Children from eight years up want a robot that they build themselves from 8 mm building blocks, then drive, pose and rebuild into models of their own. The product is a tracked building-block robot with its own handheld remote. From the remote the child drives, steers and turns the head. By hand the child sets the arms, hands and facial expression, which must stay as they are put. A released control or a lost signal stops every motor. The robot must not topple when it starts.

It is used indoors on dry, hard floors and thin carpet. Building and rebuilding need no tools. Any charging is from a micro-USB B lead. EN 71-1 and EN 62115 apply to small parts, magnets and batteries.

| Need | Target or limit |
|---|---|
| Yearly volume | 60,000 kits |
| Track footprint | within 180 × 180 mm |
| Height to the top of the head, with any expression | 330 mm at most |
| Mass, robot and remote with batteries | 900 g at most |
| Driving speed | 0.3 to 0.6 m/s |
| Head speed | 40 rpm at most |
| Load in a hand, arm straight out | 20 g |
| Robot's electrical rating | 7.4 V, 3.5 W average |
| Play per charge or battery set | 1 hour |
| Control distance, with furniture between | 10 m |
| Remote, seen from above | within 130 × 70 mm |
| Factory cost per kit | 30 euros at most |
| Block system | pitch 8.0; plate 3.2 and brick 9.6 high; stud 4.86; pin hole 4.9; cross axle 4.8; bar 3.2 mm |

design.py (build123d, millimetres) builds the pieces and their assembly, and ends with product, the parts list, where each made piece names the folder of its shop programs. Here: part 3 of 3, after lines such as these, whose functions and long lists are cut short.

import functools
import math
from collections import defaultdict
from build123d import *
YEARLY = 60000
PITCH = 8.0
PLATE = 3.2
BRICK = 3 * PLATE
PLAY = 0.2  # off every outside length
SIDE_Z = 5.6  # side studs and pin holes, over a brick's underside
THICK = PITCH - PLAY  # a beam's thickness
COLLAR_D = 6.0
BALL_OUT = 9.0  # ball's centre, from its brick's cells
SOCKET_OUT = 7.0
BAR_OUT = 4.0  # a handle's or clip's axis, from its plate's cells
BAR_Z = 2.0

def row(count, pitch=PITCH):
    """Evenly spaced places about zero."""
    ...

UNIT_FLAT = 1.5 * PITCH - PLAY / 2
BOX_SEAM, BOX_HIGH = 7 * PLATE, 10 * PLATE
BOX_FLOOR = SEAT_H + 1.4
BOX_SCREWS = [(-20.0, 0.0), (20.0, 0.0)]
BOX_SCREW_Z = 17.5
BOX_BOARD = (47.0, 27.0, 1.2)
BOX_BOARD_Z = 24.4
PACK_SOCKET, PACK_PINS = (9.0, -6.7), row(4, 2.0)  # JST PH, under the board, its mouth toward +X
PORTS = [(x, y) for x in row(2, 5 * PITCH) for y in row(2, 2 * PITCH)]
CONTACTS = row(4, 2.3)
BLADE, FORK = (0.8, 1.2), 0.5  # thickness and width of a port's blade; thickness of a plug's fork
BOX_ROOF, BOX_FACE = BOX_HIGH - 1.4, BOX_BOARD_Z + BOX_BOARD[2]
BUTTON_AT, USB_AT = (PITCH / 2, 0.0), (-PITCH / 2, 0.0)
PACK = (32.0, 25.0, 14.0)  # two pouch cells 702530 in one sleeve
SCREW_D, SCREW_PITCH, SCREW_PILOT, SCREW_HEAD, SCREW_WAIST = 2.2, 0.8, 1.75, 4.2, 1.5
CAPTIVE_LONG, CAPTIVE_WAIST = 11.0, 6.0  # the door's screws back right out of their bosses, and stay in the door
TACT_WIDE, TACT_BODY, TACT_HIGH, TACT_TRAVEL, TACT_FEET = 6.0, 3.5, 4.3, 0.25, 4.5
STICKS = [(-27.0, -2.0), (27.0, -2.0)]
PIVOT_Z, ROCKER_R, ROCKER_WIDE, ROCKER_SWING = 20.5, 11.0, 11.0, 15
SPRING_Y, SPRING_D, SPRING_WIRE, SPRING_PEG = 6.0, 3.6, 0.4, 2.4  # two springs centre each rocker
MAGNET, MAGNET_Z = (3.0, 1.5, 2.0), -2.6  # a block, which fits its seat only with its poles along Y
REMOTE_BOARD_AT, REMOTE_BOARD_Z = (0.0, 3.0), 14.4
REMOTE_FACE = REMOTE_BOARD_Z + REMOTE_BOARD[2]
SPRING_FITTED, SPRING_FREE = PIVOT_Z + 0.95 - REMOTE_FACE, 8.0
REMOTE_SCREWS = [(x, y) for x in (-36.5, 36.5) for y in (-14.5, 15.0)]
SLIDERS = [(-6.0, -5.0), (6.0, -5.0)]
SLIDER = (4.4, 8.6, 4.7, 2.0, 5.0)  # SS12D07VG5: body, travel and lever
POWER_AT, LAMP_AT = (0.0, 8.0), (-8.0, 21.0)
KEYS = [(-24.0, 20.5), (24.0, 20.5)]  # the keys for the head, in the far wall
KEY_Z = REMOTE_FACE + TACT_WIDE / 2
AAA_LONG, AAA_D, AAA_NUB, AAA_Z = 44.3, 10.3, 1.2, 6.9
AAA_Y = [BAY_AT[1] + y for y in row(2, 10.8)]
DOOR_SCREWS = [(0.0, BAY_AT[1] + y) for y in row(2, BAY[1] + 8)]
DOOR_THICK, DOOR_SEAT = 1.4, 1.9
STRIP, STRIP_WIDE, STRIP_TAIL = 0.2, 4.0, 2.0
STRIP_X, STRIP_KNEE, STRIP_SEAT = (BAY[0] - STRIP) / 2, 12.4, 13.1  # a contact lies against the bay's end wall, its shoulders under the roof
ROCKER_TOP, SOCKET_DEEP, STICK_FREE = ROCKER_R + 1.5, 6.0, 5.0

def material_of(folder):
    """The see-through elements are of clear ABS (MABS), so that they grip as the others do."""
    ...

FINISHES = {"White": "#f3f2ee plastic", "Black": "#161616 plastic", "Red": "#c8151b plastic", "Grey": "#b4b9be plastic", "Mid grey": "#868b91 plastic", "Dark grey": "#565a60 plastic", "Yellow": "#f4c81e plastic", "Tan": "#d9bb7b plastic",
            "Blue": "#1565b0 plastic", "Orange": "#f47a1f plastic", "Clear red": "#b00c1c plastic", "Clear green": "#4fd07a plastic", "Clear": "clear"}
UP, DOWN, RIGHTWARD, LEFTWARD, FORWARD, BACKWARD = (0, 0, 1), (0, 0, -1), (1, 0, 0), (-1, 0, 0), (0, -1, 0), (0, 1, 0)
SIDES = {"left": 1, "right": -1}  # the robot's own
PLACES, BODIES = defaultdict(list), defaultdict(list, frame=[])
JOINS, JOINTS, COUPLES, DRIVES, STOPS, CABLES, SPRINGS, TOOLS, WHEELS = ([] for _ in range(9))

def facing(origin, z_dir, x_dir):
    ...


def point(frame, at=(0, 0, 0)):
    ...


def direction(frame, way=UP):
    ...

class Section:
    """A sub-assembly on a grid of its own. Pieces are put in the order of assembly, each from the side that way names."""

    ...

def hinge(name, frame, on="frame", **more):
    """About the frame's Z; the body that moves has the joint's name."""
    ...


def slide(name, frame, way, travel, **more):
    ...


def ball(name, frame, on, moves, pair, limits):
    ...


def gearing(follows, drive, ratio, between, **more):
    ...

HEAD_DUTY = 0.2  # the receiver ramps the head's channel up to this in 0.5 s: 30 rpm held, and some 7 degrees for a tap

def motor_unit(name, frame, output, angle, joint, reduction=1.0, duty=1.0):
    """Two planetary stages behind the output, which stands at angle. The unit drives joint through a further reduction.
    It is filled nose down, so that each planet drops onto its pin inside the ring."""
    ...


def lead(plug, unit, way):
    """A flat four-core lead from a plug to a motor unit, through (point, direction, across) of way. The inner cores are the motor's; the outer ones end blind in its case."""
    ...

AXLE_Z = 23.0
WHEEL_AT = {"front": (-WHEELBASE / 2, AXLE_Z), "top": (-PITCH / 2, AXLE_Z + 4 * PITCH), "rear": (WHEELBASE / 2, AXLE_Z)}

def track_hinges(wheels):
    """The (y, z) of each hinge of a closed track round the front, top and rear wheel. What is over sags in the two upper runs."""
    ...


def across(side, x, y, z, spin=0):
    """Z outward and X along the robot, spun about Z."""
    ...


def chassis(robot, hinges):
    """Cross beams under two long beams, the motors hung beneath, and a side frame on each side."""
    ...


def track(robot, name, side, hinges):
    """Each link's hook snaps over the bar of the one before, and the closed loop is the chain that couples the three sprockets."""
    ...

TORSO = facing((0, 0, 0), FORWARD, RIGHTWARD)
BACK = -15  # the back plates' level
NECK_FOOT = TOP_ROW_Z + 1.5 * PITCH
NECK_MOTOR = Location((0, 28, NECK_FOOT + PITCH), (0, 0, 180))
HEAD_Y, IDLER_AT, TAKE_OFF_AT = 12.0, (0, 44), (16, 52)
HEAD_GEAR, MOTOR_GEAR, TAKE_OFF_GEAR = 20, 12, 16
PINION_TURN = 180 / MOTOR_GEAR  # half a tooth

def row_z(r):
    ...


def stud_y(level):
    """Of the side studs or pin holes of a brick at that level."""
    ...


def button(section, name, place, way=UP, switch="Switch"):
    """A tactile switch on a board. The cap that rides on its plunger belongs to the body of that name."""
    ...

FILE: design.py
def battery_box():
    box = Section("battery box", facing((0, BOX_HIGH, row_z(12.5)), FORWARD, UP))
    board = Section("receiver", box.frame * Pos(0, 0, BOX_BOARD_Z))
    base = box.put("Dark grey box base", Location())
    JOINS.append([box.put("Lithium pack", Pos(0, 0, BOX_FLOOR)), base, "glue"])  # double-sided foam tape
    bare = board.put("Receiver board", Location())
    for k, at in enumerate(PORTS, 1):
        header = Section(f"port {k}", board.frame * Pos(*at, BOX_BOARD[2]))
        carrier_ = header.put("Grey port carrier", Location())
        for c in CONTACTS:
            blade = header.put("Port contact", facing((-BLADE[0] / 2, c, 0), RIGHTWARD, UP), LEFTWARD, travel=15)
            JOINS.extend([[blade, carrier_, "press"], [blade, bare, "solder"]])
        board.fit(header, (0, 0, 15))
    JOINS.append([button(board, "box button", Pos(*BUTTON_AT, BOX_BOARD[2])), bare, "solder"])
    box.fit(board, (0, 0, 30))
    lid = Section("box's lid", box.frame)  # the button is dropped into the lid, which lies on its face
    lid.put("Grey box lid", Location())
    lid.put("Clear box button", Pos(*BUTTON_AT, BOX_FACE + TACT_HIGH), DOWN, "box button")
    box.fit(lid, (0, 0, 30))
    for at in BOX_SCREWS:
        box.put("Long screw", Location((*at, BOX_SCREW_Z), (180, 0, 0)), travel=40)
    for finish, pin_y in zip(("blue plastic", "yellow plastic", "black plastic", "red plastic"), PACK_PINS):  # middle tap, thermistor, minus and plus, to the pack's keyed plug
        y, z = PACK_SOCKET[1] + pin_y, BOX_BOARD_Z - 2.6
        route = (((PACK[0] / 2, pin_y / 2 - 10.4, BOX_FLOOR + PACK[2] - 2.8), RIGHTWARD), ((PACK[0] / 2 + 3.8, pin_y * 0.6 - 10, z - 3.6), UP), ((PACK[0] / 2, y - 0.6, z), LEFTWARD), ((PACK_SOCKET[0], y, z), LEFTWARD))
        CABLES.append({"d": 1.0, "finish": finish, "through": [["frame", point(box.frame, at), direction(box.frame, way)] for at, way in route]})
    return box


def plug(robot, name, x, r, way):
    part = Section(f"{name} plug", facing((x, 0, row_z(r)), FORWARD, way))
    base = part.put("Dark grey plug base", Location())
    for c in CONTACTS:
        JOINS.append([part.put("Plug contact", facing((PITCH / 2, c - FORK / 2, 0), BACKWARD, UP), RIGHTWARD, travel=15), base, "press"])
    JOINS.append([part.put("Grey plug cap", Location()), base, "weld"])  # ultrasonic
    robot.fit(part, (0, -20, 0))  # a plug comes with its motor, and its lead is laid as deck and torso are built round it
    return part.frame


def head_motor():
    """The third motor unit, pinned by its rear lugs to two little stacks that stand in the torso's walls."""
    part = Section("head motor")
    part.unit = motor_unit("head", NECK_MOTOR, "head pinion", PINION_TURN, "head", HEAD_GEAR / MOTOR_GEAR, HEAD_DUTY)
    part.steps = part.unit.steps
    for name, side in SIDES.items():
        wall = Section(f"{name} motor bearer", TORSO)
        for piece, level in (("White axle brick 1x1", -13), ("White plate 1x1", -10), ("White plate 1x1", -9), ("White axle brick 1x1", -8)):
            wall.stack(piece, side * 20, row_z(4), level, 90 * side)
        for level in (-13, -8):
            part.put("Blue axle pin", across(side, UNIT_FLAT + PLAY / 2, stud_y(level), row_z(4)))
        part.fit(wall, (side * 15, 0, 0))
    return part


def torso():
    part = Section("torso", TORSO)

    def one(piece, x, r, level, turn=0, way=UP):
        return part.stack(piece, x, row_z(r), level, turn, way=way)

    def pair(piece, x, r, level, turn=0, way=UP, handed=False):
        """One each side; a handed one turns the other way on the right."""
        return {side: one(piece, side * x, r, level, turn * (side if handed else 1), way) for side in SIDES.values()}

    # back
    one("Dark grey plate 6x8", 0, 12.5, BACK, 90)
    pair("White brick 1x6", 20, 13.5, -14, 90)
    pair("White brick 1x6", 20, 7.5, -14, 90)
    one("Dark grey plate 6x8", 0, 4.5, BACK, 90, DOWN)
    for r in (9.5, 15.5):
        one("White brick 2x4", 0, r, -14)
    pair("White brick 2x3", 28, 1.5, -14)
    pair("White plate 2x4", 32, 2.5, BACK, 90, DOWN)
    pair("White pin brick 1x6", 28, 2.5, BACK - 3, 90, DOWN)
    pair("White plate 2x3", 32, -1, BACK, 90)
    pair("White plate 2x3", 28, -0.5, -14)
    one("Dark grey plate 2x6", 0, -0.5, BACK, 0, DOWN)
    one("White pin brick 1x6", 0, -1, BACK - 3, 0, DOWN)
    # waist
    one("White plate 6x8", 0, 12.5, -11, 90)
    part.fit(battery_box(), (0, 0, 20))
    pair("White plate 1x4", 20, 6.5, -11, 90)
    for r in (6.5, 10.5, 14.5):
        pair("White side stud brick 1x4", 20, r, -10, 90, handed=True)
        pair("Red brick 1x4", 20, r, -7, 90)
    pair("White brick 1x4", 20, 14.5, -4, 90)
    pair("White brick 1x3", 20, 11, -4, 90)
    pair("White brick 1x3", 20, 6, -4, 90)
    one("White brick 1x2", -20, 8.5, -4, 90)  # on the left the head motor's lead goes in here
    pair("White plate 1x8", 20, 12.5, -1, 90)
    # flanks, round the head's motor
    pair("White plate 1x1", 20, 4, -14)
    part.motor = head_motor()
    part.fit(part.motor, (0, 0, 30))
    for level in (-14, -11, -8):
        pair("White brick 1x1", 20, 3, level)
        pair("White brick 2x2", 32, 3.5, level)
        if level > -14:
            pair("White brick 2x3", 28, 1.5, level)
    pair("Red plate 2x4", 32, 2.5, -5, 90)
    # shoulders, each with a recess for its ball, open far enough down for the lowered arm
    pair("White plate 1x2", 32, -2, -14)
    pair("White plate 2x3", 32, -1, -13, 90)
    pair("White plate 1x2", 20, -0.5, -13, 90)
    pair("White brick 2x3", 28, -0.5, -12)
    pair("White side stud brick 1x2", 32, -2, -12, 180)
    pair("White plate 2x2", 24, -0.5, -9)
    pair("Red plate 1x1", 28, -2, -9)
    part.balls = {side: one("Black ball brick", side * 28, -1.5, -8, 90 - 90 * side) for side in SIDES.values()}
    pair("White brick 1x2", 24, 0, -8)
    pair("White brick 1x1", 20, -1, -8)
    pair("White plate 1x3", 28, -1, -5, 90)
    pair("White plate 1x6", 20, 1.5, -5, 90)
    pair("White brick 2x4", 24, 2.5, -4, 90)
    for r in (1.5, 3.5):
        pair("White window", 36, r, -4, 90)
    pair("White plate 2x3", 32, -1, -4, 90)
    pair("White plate 1x2", 20, -0.5, -4, 90)
    one("White pin brick 1x6", 0, -1, -3)
    pair("White brick 1x1", 28, -1, -3)
    for level in (-3, -2):
        pair("White plate 1x2", 24, 0, level)
    pair("Black plate 1x1", 36, 0, -3)
    pair("Black tile 1x1", 36, 0, -2)
    pair("White plate 1x1", 36, -1, -3)
    pair("White curved slope 2x1", 36, -1.5, -3, 90)
    pair("White low slope 1x1", 28, -2, -3, 90)
    # chest
    one("White plate 1x8", 0, 0, -1)
    for piece, r in (("White plate 2x8", 1.5), ("White plate 2x8", 3.5), ("White plate 2x6", 5.5), ("White plate 2x6", 7.5)):
        one(piece, 0, r, -1)
    for r in (-0.5, 1.5):
        pair("White brick 2x4", 16, r, 0)
    for x in row(4, 2 * PITCH):
        one("White low slope 1x2", x, -1, 3, 90)
    for level in (0, 1):
        one("White plate 2x8", 0, 3.5, level)
        one("White plate 1x4", 0, 5, level)
        pair("White plate 1x3", 20, 6, level, 90)
    for level in (3, 4):
        one("White plate 1x8", 0, 0, level)
        one("White plate 2x8", 0, 1.5, level)
    one("White left wedge", 24, 4.5, 2, -90)
    one("White right wedge", -24, 4.5, 2, -90)
    one("White brick 1x4", 0, 3, 2)
    for level in (2, 3, 4):
        one("Dark grey plate 2x4", 0, 4.5, level)
    one("Dark grey wedge plate", 0, 4.5, 5)
    one("Black plate 2x6", 0, 1.5, 5)
    pair("Red grille", 24, 0, 5)
    for r in (0, 3):
        pair("Red tile 1x1", 12, r, 5)
        for level in (5, 6):
            one("White plate 1x2", 0, r, level)
    pair("Dark grey wedge plate", 16, 1.5, 6, 90, handed=True)
    one("Clear red round tile 2x2", 0, 1.5, 6)
    # belly
    pair("White plate 1x3", 12, 7, 0, 90)
    pair("White slope 3x1", 12, 7, 1, -90)
    for piece, r in (("Dark grey plate 1x2", 6), ("White tile 1x2", 7), ("White plate 1x2", 8)):
        one(piece, 0, r, 0)
    pair("Clear red round plate 1x1", 4, 6, 1)
    one("White plate 1x4", -20, 9.5, 0, 90)
    one("White plate 1x3", 20, 10, 0, 90)
    pair("White tile 1x4", 20, 14.5, 0, 90)
    # on the side studs: waist panels, skirts and shoulder caps; a beam down each back edge
    for side in SIDES.values():
        flank = TORSO.inverse() * facing((side * 24, stud_y(-10), 0), (side, 0, 0), DOWN)
        for r in (10.5, 14.5):
            part.stack("White tile 2x4", -row_z(r), side * PITCH / 2, 0, on=flank)
        part.stack("White plate 4x4", -row_z(6.5), -side * PITCH / 2, 0, on=flank)
        for y in row(2, 2 * PITCH):
            part.stack("White slope 4x2", -row_z(6.5), y - side * PITCH / 2, 1, on=flank)
        cap = TORSO.inverse() * Pos(side * 32, stud_y(-12) - 1.5 * PITCH, row_z(-2.5))
        part.stack("White plate 2x4", 0, 0, 0, 90, cap)
        for way in (-1, 1):
            part.stack("White curved slope 2x2", 0, way * PITCH, 1, 90 * way, cap)
        for r in (1.5, 3.5, 4.5):
            part.put("Black pin", TORSO.inverse() * across(side, 32, stud_y(BACK - 3), row_z(r)))
        part.put("White beam 7", TORSO.inverse() * across(side, 36, stud_y(BACK - 3), row_z(2.5), 90))
    return part


# ---------------------------------------------------------------- neck and head
HEAD = Pos(0, HEAD_Y, NECK_FOOT + 5 * PITCH + 2)
HEAD_ROWS = [(k - 3.5) * PITCH for k in range(4)]  # from the face back to the axle
HEAD_HALF = 5 * PITCH
EYE_X, BROW_X, EYE_LEVEL, EAR_LEVEL, BROW_LEVEL = 20.0, 12.0, 4, 2, 10
BROW_LIFT = {"left": 15.0, "right": 22.5}  # their gears mesh half a tooth apart
BROW_RANGE = [-37, 96]  # from the eyes' dishes until the two meet
EYE_DISH_HIGH = 4.0
AERIAL_AT, AERIAL_TURN = (-16, 36), 234


def meshing(driver, turn, teeth, follower, follower_teeth):
    """The turn at which a gear's teeth fall between those of its driver."""
    toward = math.degrees(math.atan2(follower[1] - driver[1], follower[0] - driver[0]))
    return toward + 180 + teeth / follower_teeth * (toward - turn) - 180 / follower_teeth


def neck(robot):
    """Five layers: bearers, a lower deck, the gears between red bushes, an upper deck, and the axle's top bearing."""
    layer = lambda x, y, k, turn=0: Location((x, y, NECK_FOOT + (k + 0.5) * PITCH), (0, 0, turn))
    head_at, motor_at, fork_y, rear_y = (0, HEAD_Y), (0, NECK_MOTOR.position.Y), HEAD_Y + PITCH, TAKE_OFF_AT[1]
    idler_turn = meshing(motor_at, PINION_TURN, MOTOR_GEAR, IDLER_AT, HEAD_GEAR)
    take_off_turn = meshing(IDLER_AT, idler_turn, HEAD_GEAR, TAKE_OFF_AT, TAKE_OFF_GEAR)
    robot.put("Black pin", layer(0, stud_y(-3), -0.5))
    robot.put("Dark grey neck bearing", layer(*head_at, 0))
    for side, piece in ((1, "Black pin"), (-1, "Blue long pin")):
        robot.put(piece, layer(side * 16, rear_y, -0.5))
        robot.put("Black cross beam", layer(side * 16, rear_y - 2 * PITCH, 0, 90))
    for x, y in ((8, HEAD_Y), (-8, HEAD_Y), (16, 28), (-16, 28), (16, 44), (-16, 44)):
        robot.put("Black pin", layer(x, y, 0.5))
    robot.put("Black fork beam", layer(0, fork_y, 1))
    robot.put("Grey axle 3 with stop", layer(*IDLER_AT, 0.5, idler_turn), body="neck idler")
    for y in (28, 36, 44, 52):
        robot.put("Black beam 5", layer(0, y, 1))
    robot.put("Black axle 3", layer(*motor_at, -0.5, PINION_TURN), body="head pinion")
    pinion = robot.put("Black gear 12", layer(*motor_at, 2, PINION_TURN), body="head pinion")
    idler = robot.put("Black gear 20", layer(*IDLER_AT, 2, idler_turn), body="neck idler")
    robot.put("Black axle 3", layer(*TAKE_OFF_AT, 0.5, take_off_turn), body="take-off")
    take_off = robot.put("Grey gear 16", layer(*TAKE_OFF_AT, 2, take_off_turn), body="take-off")
    posts = [(16, fork_y), (-16, fork_y), (16, 36)]
    for at in posts:
        robot.put("Red bush pin", layer(*at, 1.5))
        robot.put("Black axle pin", layer(*at, 2.5) * Rot(180, 0, 0), DOWN)
    robot.put("Blue long pin", layer(*AERIAL_AT, 1.5) * Rot(180, 0, 0), DOWN)
    robot.put("Black aerial", layer(*AERIAL_AT, 2, AERIAL_TURN))
    robot.put("Black bush", layer(*head_at, 0.5), body="head")
    wheel_ = robot.put("Tan gear 20", layer(*head_at, 2), body="head")
    robot.put("Grey bush", layer(*head_at, 2.5), body="head")
    robot.put("Black fork beam", layer(0, fork_y, 3))
    robot.put("Black beam 3", layer(TAKE_OFF_AT[0], IDLER_AT[1], 3, 90))
    for side in SIDES.values():
        robot.put("Black pin", layer(side * 8, fork_y, 3.5))
    robot.put("Black tee beam", layer(0, fork_y, 4))
    robot.put("Grey axle 6", HEAD * Pos(0, 0, BRICK - 6 * PITCH), body="head", travel=45)
    for name, at in (("head", head_at), ("head pinion", motor_at), ("neck idler", IDLER_AT), ("take-off", TAKE_OFF_AT)):
        hinge(name, layer(*at, 1))
    gearing("head pinion", "head", -HEAD_GEAR / MOTOR_GEAR, [pinion, wheel_])
    gearing("neck idler", "head pinion", -MOTOR_GEAR / HEAD_GEAR, [idler, pinion])
    gearing("take-off", "neck idler", -HEAD_GEAR / TAKE_OFF_GEAR, [take_off, idler])  # idles in this build


def head():
    part = Section("head", HEAD, "head")
    face, second, third, back = HEAD_ROWS
    middle, end = (second + third) / 2, HEAD_HALF - PITCH / 2

    def pair(piece, x, y, level, turn=0):
        """One each side; the right one is the left one turned the other way."""
        return [part.stack(piece, side * x, y, level, turn * side) for side in SIDES.values()]

    # floor
    part.stack("White plate 2x6", 0, middle, 1)
    for side in SIDES.values():
        part.stack("White plate 2x4", side * 24, middle, 0, way=DOWN)
    pair("White plate 2x2", 32, middle, 1)
    part.stack("White plate 2x8", 0, middle, 2)
    # the hub for the neck's axle: two round plates, between two plates that reach into the floor with four studs each
    part.stack("White plate 2x4", 0, -PITCH, 3, 90)
    for level in (2, 1):
        part.stack("White round plate 2x2", 0, 0, level, way=DOWN)
    part.stack("White holed plate 2x4", 0, -PITCH, 0, 90, way=DOWN)
    for y in (face + PITCH / 2, back - PITCH / 2):
        pair("White plate 2x3", 20, y, 3)
    for side in SIDES.values():
        part.stack("White brick 1x4", side * 16, face, 0, way=DOWN)
        part.stack("White brick 1x3", side * 20, back, 0, way=DOWN)
    part.stack("White plate 1x2", 0, face, 3)
    # ends
    pair("White pin brick 1x2", end, middle, EAR_LEVEL, 90)
    pair("White side stud brick 1x4", end, middle, 5, 90)
    for side in SIDES.values():
        for y in (face, back):
            for piece, level in (("White plate 1x1", 4), ("White plate 1x1", 3), ("White side stud brick 1x1", 0)):
                part.stack(piece, side * end, y, level, 90 * side, way=DOWN)
    pair("White brick 1x4", end, middle, 8, 90)
    # face and core
    part.stack("White pin brick 1x2", 0, face, EYE_LEVEL)
    pair("White pin brick 1x1", EYE_X, face, EYE_LEVEL)
    for x in (EYE_X - PITCH, EYE_X + PITCH):
        pair("White brick 1x1", x, face, EYE_LEVEL)
    pair("White brick 1x4", 16, back, EYE_LEVEL)
    part.stack("White brick 2x4", 0, middle, EYE_LEVEL)
    pair("White brick 1x4", 16, face, 7)
    pair("White brick 2x4", 16, middle, 7)
    # roof
    pair("White plate 2x3", 24, second, BROW_LEVEL, 90)
    part.stack("White brick 2x3", 0, second, BROW_LEVEL, 90)
    bearings = {y: pair("White pin brick 1x1", BROW_X, y, BROW_LEVEL) for y in HEAD_ROWS[:3]}
    for y in HEAD_ROWS[:3]:
        part.stack("White plate 1x2" if y == third else "White tile 1x2", 0, y, BROW_LEVEL + 3)
        for side in SIDES.values():
            part.stack("White plate 1x1", side * 20, y, BROW_LEVEL + 1)
            part.stack("White curved slope 4x1", side * 24, y, BROW_LEVEL + 1, 90 - 90 * side)
    pair("White tile 1x1", end, back, BROW_LEVEL + 1)
    gears = {}
    for (name, side), bearing in zip(SIDES.items(), bearings[second]):
        # cheek and ear; the cheek's X is up
        cheek, across_ = facing((side * HEAD_HALF, middle, SIDE_Z), (side, 0, 0), UP), row(2, 3 * PITCH)
        ear = cheek * Pos(EAR_LEVEL * PLATE, 0, 0)
        part.put("Black long axle pin", ear)
        for y in across_:
            part.stack("White plate 1x2", PITCH / 2, y, 0, on=cheek)
            part.stack("White tile 1x1", PITCH, y, 1, on=cheek)
        part.stack("White tile 1x4", 0, 0, 1, 90, cheek)
        for level, piece in enumerate(("White plate 2x4", "White tile 2x4")):
            part.stack(piece, 2.5 * PITCH, 0, level, 90, cheek)
        part.put("Black dish 3x3", ear * Pos(0, 0, 2 * PLATE))
        part.put("Black gear 12", ear * Pos(0, 0, 2 * PLATE + EYE_DISH_HIGH + THICK / 2))
        # eye
        eye = facing((side * EYE_X, face - PITCH / 2, EYE_LEVEL * PLATE + SIDE_Z), FORWARD, RIGHTWARD)
        part.put("Black axle pin", eye)
        part.put("Black dish 3x3", eye)
        for level, piece in enumerate(("Black round plate 2x2", "Clear green round lens 2x2")):
            part.stack(piece, 0, 0, level, on=eye * Pos(0, 0, EYE_DISH_HIGH))
        # brow; its X is toward the robot's left on both sides
        body, pivot = f"{name} brow", Location((side * BROW_X, face - PITCH, BROW_LEVEL * PLATE + SIDE_Z), (0, -side * BROW_LIFT[name], 0))
        part.put("Yellow axle brick 1x1", pivot * Pos(0, 0, -SIDE_Z), FORWARD, body)
        shaft = part.put("Red friction axle", pivot * Location((0, -PITCH / 2, 0), (-90, 0, 0)), DOWN, body, 45)
        brow = Section(body, HEAD * pivot, body)
        brow.stack("Yellow curved slope 4x1", side * 1.5 * PITCH, 0, 1, 90 - 90 * side, Pos(0, 0, -SIDE_Z))
        brow.stack("Yellow plate 1x1", side * PITCH, 0, 1, on=Pos(0, 0, -SIDE_Z), way=DOWN)
        part.fit(brow, direction(pivot, (0, 0, 15)))
        gears[name] = part.put("Dark grey gear 24", pivot * Location((0, back - face + PITCH, 0), (-90, 0, 0)), UP, body, 15)
        hinge(body, HEAD * facing(pivot.position, (0, -side, 0), UP), "head", range=BROW_RANGE, holds_by=[shaft, bearing])
    gearing("right brow", "left brow", 1, [gears["right"], gears["left"]])
    part.put("Black eye bridge", facing((0, face - PITCH / 2, EYE_LEVEL * PLATE + SIDE_Z), FORWARD, RIGHTWARD))
    return part


# ---------------------------------------------------------------- arms
# An arm's X runs outward from its ball, and its Z is forward.
SHOULDER_AT = (4 * PITCH + BALL_OUT, -(-8 * PLATE + BRICK / 2), row_z(-1.5))

UPPER_ARM = SOCKET_OUT + 5 * PITCH + BALL_OUT
POSES = {"left": ((-24, 11, 22), (-6, 24, -5)), "right": ((16, 19, -20), (54, 24, -3))}  # lift, swing and roll of upper arm and forearm
FINGER_CURL, THUMB_OPEN = {"outer": 0, "inner": 90}, {"left": 12, "right": 46}
FINGER_RANGE, THUMB_RANGE = (-56, 90), (-28, 108)
BALL_RANGES = {
    "left shoulder": {"tilt": [-26, 23], "lean": [-23, 46], "turn": [-140, 87]},
    "left elbow": {"tilt": [-65, 28], "lean": [-62, 73], "turn": [-180, 180]},
    "right shoulder": {"tilt": [-60, 5], "lean": [-13, 34], "turn": [-75, 180]},
    "right elbow": {"tilt": [-89, 24], "lean": [-10, 84], "turn": [-180, 180]},
}
PAYLOAD_KG = 0.02


def limb(at, side, lift, swing, roll):
    return Pos(*at) * Rot(0, 0, -side * swing) * Rot(0, -side * lift, 0) * Rot(roll, 0, 0) * facing((0, 0, 0), FORWARD, (side, 0, 0))


def cell(k):
    """Along an arm: so many cells from the socket's brick edge."""
    return SOCKET_OUT + k * PITCH


def upper_arm(name, side):
    part = Section(f"{name} upper arm", limb((side * SHOULDER_AT[0], *SHOULDER_AT[1:]), side, *POSES[name][0]), f"{name} upper arm")
    core, edge = Pos(0, 0, -BRICK / 2), side * PITCH / 2
    part.stack("White plate 2x4", cell(3), 0, -1, on=core)
    part.socket = part.stack("Black socket brick", cell(1), 0, 0, 180, core)
    part.stack("Dark grey side stud brick 1x1", cell(2.5), edge, 0, 90 + 90 * side, core)
    part.stack("Dark grey brick 1x1", cell(2.5), -edge, 0, on=core)
    part.stack("Dark grey brick 1x2", cell(3.5), 0, 0, 90, core)
    part.ball = part.stack("Black ball brick", cell(4.5), 0, 0, on=core)
    part.stack("White plate 2x4", cell(3), 0, 3, on=core)
    part.stack("Dark grey wedge plate", cell(2), 0, 4, 90 - 90 * side, core)
    part.stack("Red grille", cell(4.5), 0, 4, 90, core)
    top = facing((cell(2), side * PITCH, SIDE_Z - BRICK / 2 - PITCH / 2), (0, side, 0), RIGHTWARD)
    part.stack("White plate 2x4", 0, 0, 0, on=top)
    for way in (-1, 1):
        part.stack("White shoulder shell", way * PITCH, 0, 0, 90 - 90 * way, top)
    return part


def forearm(name, side, upper):
    """The core is stacked toward the back of the hand. The socket's stack is boxed in between the floor's tile and the red plate, and its back plate sits on four side studs."""
    body = f"{name} forearm"
    part = Section(body, limb(point(upper.frame, (UPPER_ARM, 0, 0)), side, *POSES[name][1]), body)
    core = facing((0, -side * (PITCH + 2 * PLATE), 0), (0, side, 0), RIGHTWARD)
    front = -side * PITCH / 2
    for piece, k, level, turn in (("White plate 2x4", 3, 0, 0), ("White tile 1x2", 1.5, 1, 90), ("White plate 2x2", 3, 1, 0)):
        part.stack(piece, cell(k), 0, level, turn, core)
    lower = part.stack("Black handle plate 1x2", cell(4.5), 0, 1, on=core)
    for piece, k, y, level, turn in (
            ("White tall side stud brick 1x2", 3, -front, 2, 90 + 90 * side), ("White brick 1x2", 4, front, 2, 0), ("White brick 1x1", 4.5, -front, 2, 0), ("White brick 1x1", 2.5, front, 2, 0),
            ("White plate 1x2", 4.5, 0, 5, 90), ("White plate 1x2", 3, front, 5, 0), ("White plate 1x2", 3, front, 6, 0)):
        part.stack(piece, cell(k), y, level, turn, core)
    upper_bar = part.stack("Black handle plate 2x2", cell(5), 0, 6, on=core)
    for piece, k, level, turn in (("Red plate 2x6", 3, 7, 0), ("Red plate 2x2", 3, 8, 0), ("Red plate 2x2", 3, 9, 0), ("Clear red round tile 2x2", 3, 10, 0),
                                  ("White plate 2x2", 1, 8, 0), ("White curved slope 2x2", 1, 9, 180), ("White plate 2x2", 5, 8, 0), ("White curved slope 2x2", 5, 9, 0)):
        part.stack(piece, cell(k), 0, level, turn, core)
    behind = Location((0, 0, PITCH), (180, 0, 0))
    part.stack("White plate 2x6", cell(3), 0, 5, on=behind)
    part.stack("Black plate 2x2", cell(1), 0, 4, on=behind, way=DOWN)
    part.socket = part.stack("Black socket brick", cell(1), 0, 1, 180, behind, DOWN)
    part.stack("Black plate 2x2", cell(1), 0, 0, on=behind, way=DOWN)
    for (which, curl), y in zip(FINGER_CURL.items(), (front, -front)):
        finger, bar = f"{name} {which} finger", core * Pos(cell(6) + BAR_OUT, y, 6 * PLATE + BAR_Z)
        root = bar * Rot(0, curl, 0) * Pos(PITCH + BAR_OUT, 0, -BAR_Z)
        clip_ = part.put("Black clip plate", root, RIGHTWARD, finger, 10)
        part.put("Black plate 1x1", root * Pos(-PITCH / 2, 0, PLATE), UP, finger, 10)
        part.put("White curved slope 2x1", root * Pos(0, 0, PLATE), UP, finger, 10)
        hinge(finger, part.frame * bar * Rot(-90, 0, 0), body, range=[end - curl for end in FINGER_RANGE], holds_by=[clip_, upper_bar], after={f"{name} thumb": THUMB_RANGE[1] - THUMB_OPEN[name]})
        JOINS.append([clip_, upper_bar, "snap"])
    bar = core * Pos(cell(5) + BAR_OUT, front, PLATE + BAR_Z)
    thumb = part.put("Black thumb", bar * Rot(0, THUMB_OPEN[name], 0), RIGHTWARD, f"{name} thumb", 10)
    hinge(f"{name} thumb", part.frame * bar * Rot(-90, 0, 0), body, range=[end - THUMB_OPEN[name] for end in THUMB_RANGE], holds_by=[thumb, lower])
    JOINS.append([thumb, lower, "snap"])
    TOOLS.append({"on": lower, "at": point(part.frame, (cell(6), 0, 0)), "payload_kg": PAYLOAD_KG})
    return part


def arm(robot, name, side, shoulder_ball):
    upper = upper_arm(name, side)
    fore = forearm(name, side, upper)
    for part, joint, on, ball_ in ((upper, f"{name} shoulder", "frame", shoulder_ball), (fore, f"{name} elbow", upper.body, upper.ball)):
        robot.fit(part, direction(part.frame, (20, 0, 0)))
        ball(joint, part.frame, on, part.body, [part.socket, ball_], BALL_RANGES[joint])


# ---------------------------------------------------------------- remote control, built
REMOTE = Location((-31, -185, 0), (0, 0, -18))


def remote():
    """The board is soldered and tested by itself; only the four contacts' tails are soldered in the case, from above.
    The upper half is filled lying on its face, and the lower half is turned over onto it."""
    part, card, upper = (Section(name, REMOTE) for name in ("remote", "transmitter", "remote's upper half"))
    base = part.put("Dark grey remote base", Location())
    board = card.put("Remote board", Pos(0, 0, REMOTE_BOARD_Z))
    upper.put("Grey remote top", Location())
    for side in SIDES.values():
        for y in AAA_Y:
            contact = part.put("Cell contact", facing((side * (STRIP_X + STRIP / 2), y, STRIP_KNEE), (-side, 0, 0), DOWN), RIGHTWARD)
            JOINS.extend([[contact, base, "press"], [contact, board, "solder"]])
    keys = [("power button", "Switch", "Orange power button", Pos(*POWER_AT, REMOTE_FACE), UP)]
    keys += [(f"{name} head key", "Side switch", "Orange head key", facing((*at, KEY_Z), BACKWARD, RIGHTWARD), FORWARD) for name, at in zip(SIDES, KEYS)]
    for name, switch, cap, place, way in keys:
        JOINS.append([button(card, name, place, way, switch), board, "solder"])
        upper.put(cap, place * Pos(0, 0, TACT_HIGH), -Vector(way), name)
    rockers = []
    for name, at, stick in zip(SIDES, SLIDERS, STICKS):
        joint, place = f"{name} reversing switch", Pos(*at, REMOTE_FACE)
        pair = [card.put("Slider body", place), card.put("Slider lever", place, None, joint)]
        slide(joint, REMOTE * place * Pos(0, 0, SLIDER[2]), BACKWARD, SLIDER[3], holds_by=pair)
        JOINS.append([pair[0], board, "solder"])
        joint, pivot = f"{name} stick", Pos(*stick, PIVOT_Z)
        rocker = Section(f"{name} rocker", REMOTE * pivot, joint)
        cradle = rocker.put("Orange rocker", Location())
        STOPS.extend({"joint": joint, "at": end, "between": [cradle, base]} for end in (-ROCKER_SWING, ROCKER_SWING))
        JOINS.append([cradle, rocker.put("Magnet", Pos(0, 0, MAGNET_Z), DOWN), "glue"])  # its marked face toward +Y
        upper.fit(rocker, (0, 0, -30))
        for y in (-SPRING_Y, SPRING_Y):
            foot = Pos(stick[0], stick[1] + y, REMOTE_FACE)
            SPRINGS.append({"copy": upper.put("Rocker spring", foot, DOWN), "from": ["frame", point(REMOTE * foot)], "to": [joint, point(REMOTE * foot, (0, 0, SPRING_FITTED))]})
        hinge(joint, REMOTE * pivot * Rot(0, 90, 0), range=[-ROCKER_SWING, ROCKER_SWING])
        rockers.append((joint, pivot))
    part.fit(card, (0, 0, 30))
    part.fit(upper, (0, 0, 30))
    for at in REMOTE_SCREWS:
        part.put("Long screw", Location((*at, 7.3), (180, 0, 0)))
    for side, y in zip(SIDES.values(), AAA_Y):
        part.put("AAA cell", facing((-side * AAA_LONG / 2, y, AAA_Z), (side, 0, 0), DOWN), RIGHTWARD)
    part.put("Dark grey battery door", Location(), DOWN)
    for at in DOOR_SCREWS:
        part.put("Short screw", Location((*at, DOOR_SEAT), (180, 0, 0)))
    for joint, pivot in rockers:
        part.put("Black axle 2", pivot * Pos(0, 0, ROCKER_TOP - SOCKET_DEEP), body=joint)
        part.put("Black stick knob", pivot * Location((0, 0, ROCKER_TOP + STICK_FREE), (0, 0, 90)), body=joint)
    return part


# ---------------------------------------------------------------- the whole
def build():
    robot, hinges = Section("robot"), track_hinges(list(WHEEL_AT.values()))
    chassis(robot, hinges)
    body = torso()
    robot.fit(body, (0, 0, 30))
    for name, side in SIDES.items():  # the drive leads go down through the deck
        way = [((-side * 8, -4.1, 33), DOWN, RIGHTWARD), ((-side * 14, -4.1 - side * 10, AXLE_Z - 2), (-side * 0.5, -side, 0), (1, -0.5, 1))]
        lead(plug(robot, name, -side * PITCH, 14.5, DOWN), robot.units[name].frame, way)
    way = [((8.8, -7.8, 107.5), (0.4, -0.7, 0.6), (0.9, 0.4, 0)), ((18, -12, 112), (1, 0.1, 0), BACKWARD), ((27, -5, 109.5), (0.5, 0.8, -0.4), (0.7, -0.5, 0.4)), ((29, 3, 104.5), (-0.2, 0.9, -0.3), UP),
           ((24, 8, 104), (-1, 0.1, 0.3), UP), ((16, 8, 111), (-0.7, 0, 0.7), (0.5, 0.7, 0.5)), ((0, 8, 134), UP, RIGHTWARD)]
    lead(plug(robot, "head", PITCH, 10.5, UP), body.motor.unit.frame, way)
    neck(robot)
    robot.fit(head(), (0, 0, 20))
    for name, side in SIDES.items():
        arm(robot, name, side, body.balls[side])
        track(robot, name, side, hinges)
    robot.fit(remote(), (0, -40, 0))
    return robot


def finish_and_folder(name):
    finish = max((f for f in FINISHES if name.startswith(f + " ")), key=len, default="")
    return FINISHES.get(finish), name[len(finish):].strip().lower().replace(" ", "_")


@functools.cache
def solid_of(folder):
    return globals()[f"make_{folder}"]()


def copies(name):
    return [place * solid_of(finish_and_folder(name)[1]) for place in PLACES[name]]


def press_fits():
    """Every stud, pin end and axle is pressed into the element of its own body that it stands in."""
    # A pin's lips also click into the far counterbore, and all these joins come apart by hand
    body_of = {copy: body for body, members in BODIES.items() for copy in members}
    rooms, pegs = [], []
    for name, places in PLACES.items():
        solid = solid_of(finish_and_folder(name)[1])
        box = solid.bounding_box()
        for k, place in enumerate(places, 1):
            pegs += [(f"{name}-{k}", (place * Pos(*peg)).position) for peg in solid.pegs]
            rooms.append((f"{name}-{k}", Plane(place), solid, box, (place * Pos(box.center())).position))
    pairs = set()
    for copy, peg in pegs:
        for other, plane, solid, box, middle in rooms:
            if other != copy and body_of[other] == body_of[copy] and (peg - middle).length < box.diagonal / 2:
                at = plane.to_local_coords(peg)
                if all(low < v < high for low, v, high in zip(box.min, at, box.max)) and solid.distance_to(at) < COLLAR_D / 2:
                    pairs.add(tuple(sorted((copy, other))))
    return [[*pair, "press"] for pair in sorted(pairs)]


if __name__ == "__main__":
    robot = build()
    assembly = Compound(children=[
        *copies("AAA cell"),  # AAA cell
        *copies("Black aerial"),  # Black aerial
        *copies("Black axle 2"),  # Black axle 2
        *copies("Black axle 3"),  # Black axle 3
        *copies("Black axle pin"),  # Black axle pin
        *copies("Black ball brick"),  # Black ball brick
        *copies("Black beam 15"),  # Black beam 15
        *copies("Black beam 16"),  # Black beam 16
        *copies("Black beam 3"),  # Black beam 3
        *copies("Black beam 5"),  # Black beam 5
        *copies("Black beam 7"),  # Black beam 7
        *copies("Black beam 9"),  # Black beam 9
        *copies("Black bush"),  # Black bush
        *copies("Black clip plate"),  # Black clip plate
        *copies("Black cross beam"),  # Black cross beam
        *copies("Black dish 3x3"),  # Black dish 3x3
        *copies("Black dish 4x4"),  # Black dish 4x4
        *copies("Black eye bridge"),  # Black eye bridge
        *copies("Black fork beam"),  # Black fork beam
        *copies("Black frame 5x7"),  # Black frame 5x7
        *copies("Black gear 12"),  # Black gear 12
        *copies("Black gear 20"),  # Black gear 20
        *copies("Black handle plate 1x2"),  # Black handle plate 1x2
        *copies("Black handle plate 2x2"),  # Black handle plate 2x2
        *copies("Black long axle pin"),  # Black long axle pin
        *copies("Black pin"),  # Black pin
        *copies("Black plate 1x1"),  # Black plate 1x1
        *copies("Black plate 2x2"),  # Black plate 2x2
        *copies("Black plate 2x6"),  # Black plate 2x6
        *copies("Black round plate 2x2"),  # Black round plate 2x2
        *copies("Black socket brick"),  # Black socket brick
        *copies("Black sprocket"),  # Black sprocket
        *copies("Black stick knob"),  # Black stick knob
        *copies("Black tee beam"),  # Black tee beam
        *copies("Black thumb"),  # Black thumb
        *copies("Black tile 1x1"),  # Black tile 1x1
        *copies("Black track link"),  # Black track link
        *copies("Blue axle pin"),  # Blue axle pin
        *copies("Blue long pin"),  # Blue long pin
        *copies("Blue pin"),  # Blue pin
        *copies("Cell contact"),  # Cell contact
        *copies("Clear box button"),  # Clear box button
        *copies("Clear green round lens 2x2"),  # Clear green round lens 2x2
        *copies("Clear red round plate 1x1"),  # Clear red round plate 1x1
        *copies("Clear red round tile 2x2"),  # Clear red round tile 2x2
        *copies("Dark grey battery door"),  # Dark grey battery door
        *copies("Dark grey box base"),  # Dark grey box base
        *copies("Dark grey brick 1x1"),  # Dark grey brick 1x1
        *copies("Dark grey brick 1x2"),  # Dark grey brick 1x2
        *copies("Dark grey gear 24"),  # Dark grey gear 24
        *copies("Dark grey neck bearing"),  # Dark grey neck bearing
        *copies("Dark grey plate 1x2"),  # Dark grey plate 1x2
        *copies("Dark grey plate 2x4"),  # Dark grey plate 2x4
        *copies("Dark grey plate 2x6"),  # Dark grey plate 2x6
        *copies("Dark grey plate 6x8"),  # Dark grey plate 6x8
        *copies("Dark grey plug base"),  # Dark grey plug base
        *copies("Dark grey remote base"),  # Dark grey remote base
        *copies("Dark grey side stud brick 1x1"),  # Dark grey side stud brick 1x1
        *copies("Dark grey wedge plate"),  # Dark grey wedge plate
        *copies("Grey axle 3 with stop"),  # Grey axle 3 with stop
        *copies("Grey axle 5 with stop"),  # Grey axle 5 with stop
        *copies("Grey axle 6"),  # Grey axle 6
        *copies("Grey box lid"),  # Grey box lid
        *copies("Grey bush"),  # Grey bush
        *copies("Grey gear 16"),  # Grey gear 16
        *copies("Grey half bush"),  # Grey half bush
        *copies("Grey motor case"),  # Grey motor case
        *copies("Grey plug cap"),  # Grey plug cap
        *copies("Grey port carrier"),  # Grey port carrier
        *copies("Grey remote top"),  # Grey remote top
        *copies("Lithium pack"),  # Lithium pack
        *copies("Long screw"),  # Long screw
        *copies("Magnet"),  # Magnet
        *copies("Mid grey motor nose"),  # Mid grey motor nose
        *copies("Motor can"),  # Motor can
        *copies("Motor shaft"),  # Motor shaft
        *copies("Orange head key"),  # Orange head key
        *copies("Orange motor plate"),  # Orange motor plate
        *copies("Orange output carrier"),  # Orange output carrier
        *copies("Orange power button"),  # Orange power button
        *copies("Orange rocker"),  # Orange rocker
        *copies("Pinion"),  # Pinion
        *copies("Plug contact"),  # Plug contact
        *copies("Port contact"),  # Port contact
        *copies("Receiver board"),  # Receiver board
        *copies("Red brick 1x4"),  # Red brick 1x4
        *copies("Red bush pin"),  # Red bush pin
        *copies("Red friction axle"),  # Red friction axle
        *copies("Red grille"),  # Red grille
        *copies("Red pin"),  # Red pin
        *copies("Red plate 1x1"),  # Red plate 1x1
        *copies("Red plate 2x2"),  # Red plate 2x2
        *copies("Red plate 2x4"),  # Red plate 2x4
        *copies("Red plate 2x6"),  # Red plate 2x6
        *copies("Red tile 1x1"),  # Red tile 1x1
        *copies("Remote board"),  # Remote board
        *copies("Rocker spring"),  # Rocker spring
        *copies("Short screw"),  # Short screw
        *copies("Side switch body"),  # Side switch body
        *copies("Side switch plunger"),  # Side switch plunger
        *copies("Slider body"),  # Slider body
        *copies("Slider lever"),  # Slider lever
        *copies("Switch body"),  # Switch body
        *copies("Switch plunger"),  # Switch plunger
        *copies("Tan gear 20"),  # Tan gear 20
        *copies("Tan pin"),  # Tan pin
        *copies("White axle brick 1x1"),  # White axle brick 1x1
        *copies("White beam 7"),  # White beam 7
        *copies("White brick 1x1"),  # White brick 1x1
        *copies("White brick 1x2"),  # White brick 1x2
        *copies("White brick 1x3"),  # White brick 1x3
        *copies("White brick 1x4"),  # White brick 1x4
        *copies("White brick 1x6"),  # White brick 1x6
        *copies("White brick 2x2"),  # White brick 2x2
        *copies("White brick 2x3"),  # White brick 2x3
        *copies("White brick 2x4"),  # White brick 2x4
        *copies("White curved slope 2x1"),  # White curved slope 2x1
        *copies("White curved slope 2x2"),  # White curved slope 2x2
        *copies("White curved slope 4x1"),  # White curved slope 4x1
        *copies("White holed plate 2x4"),  # White holed plate 2x4
        *copies("White left wedge"),  # White left wedge
        *copies("White low slope 1x1"),  # White low slope 1x1
        *copies("White low slope 1x2"),  # White low slope 1x2
        *copies("White pin brick 1x1"),  # White pin brick 1x1
        *copies("White pin brick 1x2"),  # White pin brick 1x2
        *copies("White pin brick 1x6"),  # White pin brick 1x6
        *copies("White planet"),  # White planet
        *copies("White plate 1x1"),  # White plate 1x1
        *copies("White plate 1x2"),  # White plate 1x2
        *copies("White plate 1x3"),  # White plate 1x3
        *copies("White plate 1x4"),  # White plate 1x4
        *copies("White plate 1x6"),  # White plate 1x6
        *copies("White plate 1x8"),  # White plate 1x8
        *copies("White plate 2x2"),  # White plate 2x2
        *copies("White plate 2x3"),  # White plate 2x3
        *copies("White plate 2x4"),  # White plate 2x4
        *copies("White plate 2x6"),  # White plate 2x6
        *copies("White plate 2x8"),  # White plate 2x8
        *copies("White plate 4x4"),  # White plate 4x4
        *copies("White plate 6x8"),  # White plate 6x8
        *copies("White right wedge"),  # White right wedge
        *copies("White round plate 2x2"),  # White round plate 2x2
        *copies("White shoulder shell"),  # White shoulder shell
        *copies("White side stud brick 1x1"),  # White side stud brick 1x1
        *copies("White side stud brick 1x2"),  # White side stud brick 1x2
        *copies("White side stud brick 1x4"),  # White side stud brick 1x4
        *copies("White slope 3x1"),  # White slope 3x1
        *copies("White slope 4x2"),  # White slope 4x2
        *copies("White sun carrier"),  # White sun carrier
        *copies("White tall side stud brick 1x2"),  # White tall side stud brick 1x2
        *copies("White tile 1x1"),  # White tile 1x1
        *copies("White tile 1x2"),  # White tile 1x2
        *copies("White tile 1x4"),  # White tile 1x4
        *copies("White tile 2x4"),  # White tile 2x4
        *copies("White window"),  # White window
        *copies("Yellow axle brick 1x1"),  # Yellow axle brick 1x1
        *copies("Yellow curved slope 4x1"),  # Yellow curved slope 4x1
        *copies("Yellow plate 1x1"),  # Yellow plate 1x1
    ])

    MOTOR = "DC motor size 130, 7.4 V 11000 rpm, knurled shaft, with suppressor and PTC against a stall"
    BOUGHT = {
        "Motor can": {"bought": MOTOR, "material": "steel", "finish": "zinc steel", "grams": 16.6},
        "Motor shaft": {"bought": MOTOR, "material": "steel", "finish": "steel", "grams": 0.27},
        "Lithium pack": {"bought": "lithium polymer pack 2S 702530, 7.4 V 500 mAh 10C, with protection circuit, thermistor, middle tap and 4-pole JST PH plug", "material": "aluminium", "finish": "aluminium", "grams": 23},
        "AAA cell": {"bought": "alkaline cell AAA LR03 1.5 V", "material": "steel", "finish": "steel", "grams": 11.5},
        "Long screw": {"bought": "TAPPING 2.2x13"},
        "Short screw": {"bought": "captive pan head tapping screw 2.2 x 11, waisted shank", "material": "steel", "finish": "zinc steel", "grams": 0.3,
                        "threads": [{"male": True, "d": SCREW_D, "pitch": -SCREW_PITCH, "from": [0, 0, -CAPTIVE_WAIST - 0.3], "to": [0, 0, -CAPTIVE_LONG]}]},
        "Switch body": {"bought": "tactile switch 6 x 6 x 4.3, 12 V 50 mA", "material": "PA6", "finish": "black plastic", "grams": 0.2},
        "Switch plunger": {"bought": "tactile switch 6 x 6 x 4.3, 12 V 50 mA", "material": "PA6", "finish": "black plastic", "grams": 0.02},
        "Side switch body": {"bought": "side-push tactile switch 6 x 6 x 4.3, surface mount with anchor tabs, 12 V 50 mA", "material": "PA6", "finish": "black plastic", "grams": 0.25},
        "Side switch plunger": {"bought": "side-push tactile switch 6 x 6 x 4.3, surface mount with anchor tabs, 12 V 50 mA", "material": "PA6", "finish": "black plastic", "grams": 0.02},
        "Slider body": {"bought": "slide switch SS12D07VG5 with detent, 12 V 0.3 A", "material": "steel", "finish": "steel", "grams": 0.4},
        "Slider lever": {"bought": "slide switch SS12D07VG5 with detent, 12 V 0.3 A", "material": "acetal (POM)", "finish": "black plastic", "grams": 0.04},
        "Magnet": {"bought": "neodymium block magnet 3 x 2 x 1.5, magnetised through its thickness, north face marked", "material": "steel", "finish": "nickel", "grams": 0.07},
    }
    OWN_FINISH = {"pinion": "brass", "port_contact": "tin", "plug_contact": "tin", "cell_contact": "nickel", "rocker_spring": "steel", "receiver_board": "#1d6b3c plastic", "remote_board": "#1d6b3c plastic"}

    FLEXIBLE = ("cell_contact", "plug_contact")

    def made(name):
        finish, folder = finish_and_folder(name)
        return {"folder": folder, "material": material_of(folder), "finish": finish or OWN_FINISH[folder], **({"flexible": True} if folder in FLEXIBLE else {})}

    product = {
        "name": "Tracked building-block robot",
        "yearly": YEARLY,
        "pieces": {name: BOUGHT.get(name) or made(name) for name in PLACES},
        "bodies": dict(BODIES),
        "joins": JOINS + press_fits(),
        "joints": JOINTS,
        "stops": STOPS,
        "couples": COUPLES,
        "drives": DRIVES,
        "tools": TOOLS,
        "springs": SPRINGS,
        "rolls": {"along": list(FORWARD), "wheels": WHEELS},
        # Robot: the pack, 7.4 V, feeds the receiver through a self-resetting 2 A fuse. Its 3.3 V rail, 30 mA, runs the radio. A load switch feeds two DRV8411, whose four bridges are each limited to 1 A.
        # It is charged from USB, 5 V, at 0.25 A by a BQ25887, which balances the cells and watches their thermistor. The box's button, and a USB plug, put the bridges to sleep without the controller.
        # Each motor (1 A stalled) has its bridge, its port and its four-core lead: left track at the lower right port, right track at the lower left, head at the upper left. One port is spare, and the outer blades of all are dead.
        # There are no brakes or encoders. A released stick or a lost signal stops the motors. The tracks' speed is ramped over 0.5 s, 0.1 g, as the robot would rear at 0.35 g.
        # Remote: two AAA cells, 3 to 1.8 V, 25 mA, behind a fuse and a diode against reversed cells, feed the radio and the sticks' Hall sensors. Both power buttons wake their controllers.
        "cables": CABLES,
        "order": robot.steps,
        "beside": ["Dark grey remote base-1"],
        "show": [
            {"move": {"roll": 120, "left stick": -10, "right stick": -10}, "seconds": 1.5},
            {"move": {"left stick": 0, "right stick": 0, "head": 50, "left brow": 20}, "seconds": 1},
            {"move": {"head": -50, "left shoulder.lean": 30, "right elbow.lean": 50, "right outer finger": 50, "right thumb": 20}, "seconds": 1.2},
            {"move": {"head": 0, "left brow": 0, "left shoulder.lean": 0, "right elbow.lean": 0, "right outer finger": 0, "right thumb": 0}, "seconds": 1},
            {"move": {"roll": 0, "left stick": 10, "right stick": 10}, "seconds": 1.5},
        ],
        "spec": {"grams": 785, "volts": 7.4, "watts": 3.5, "run_hours": 1},
    }
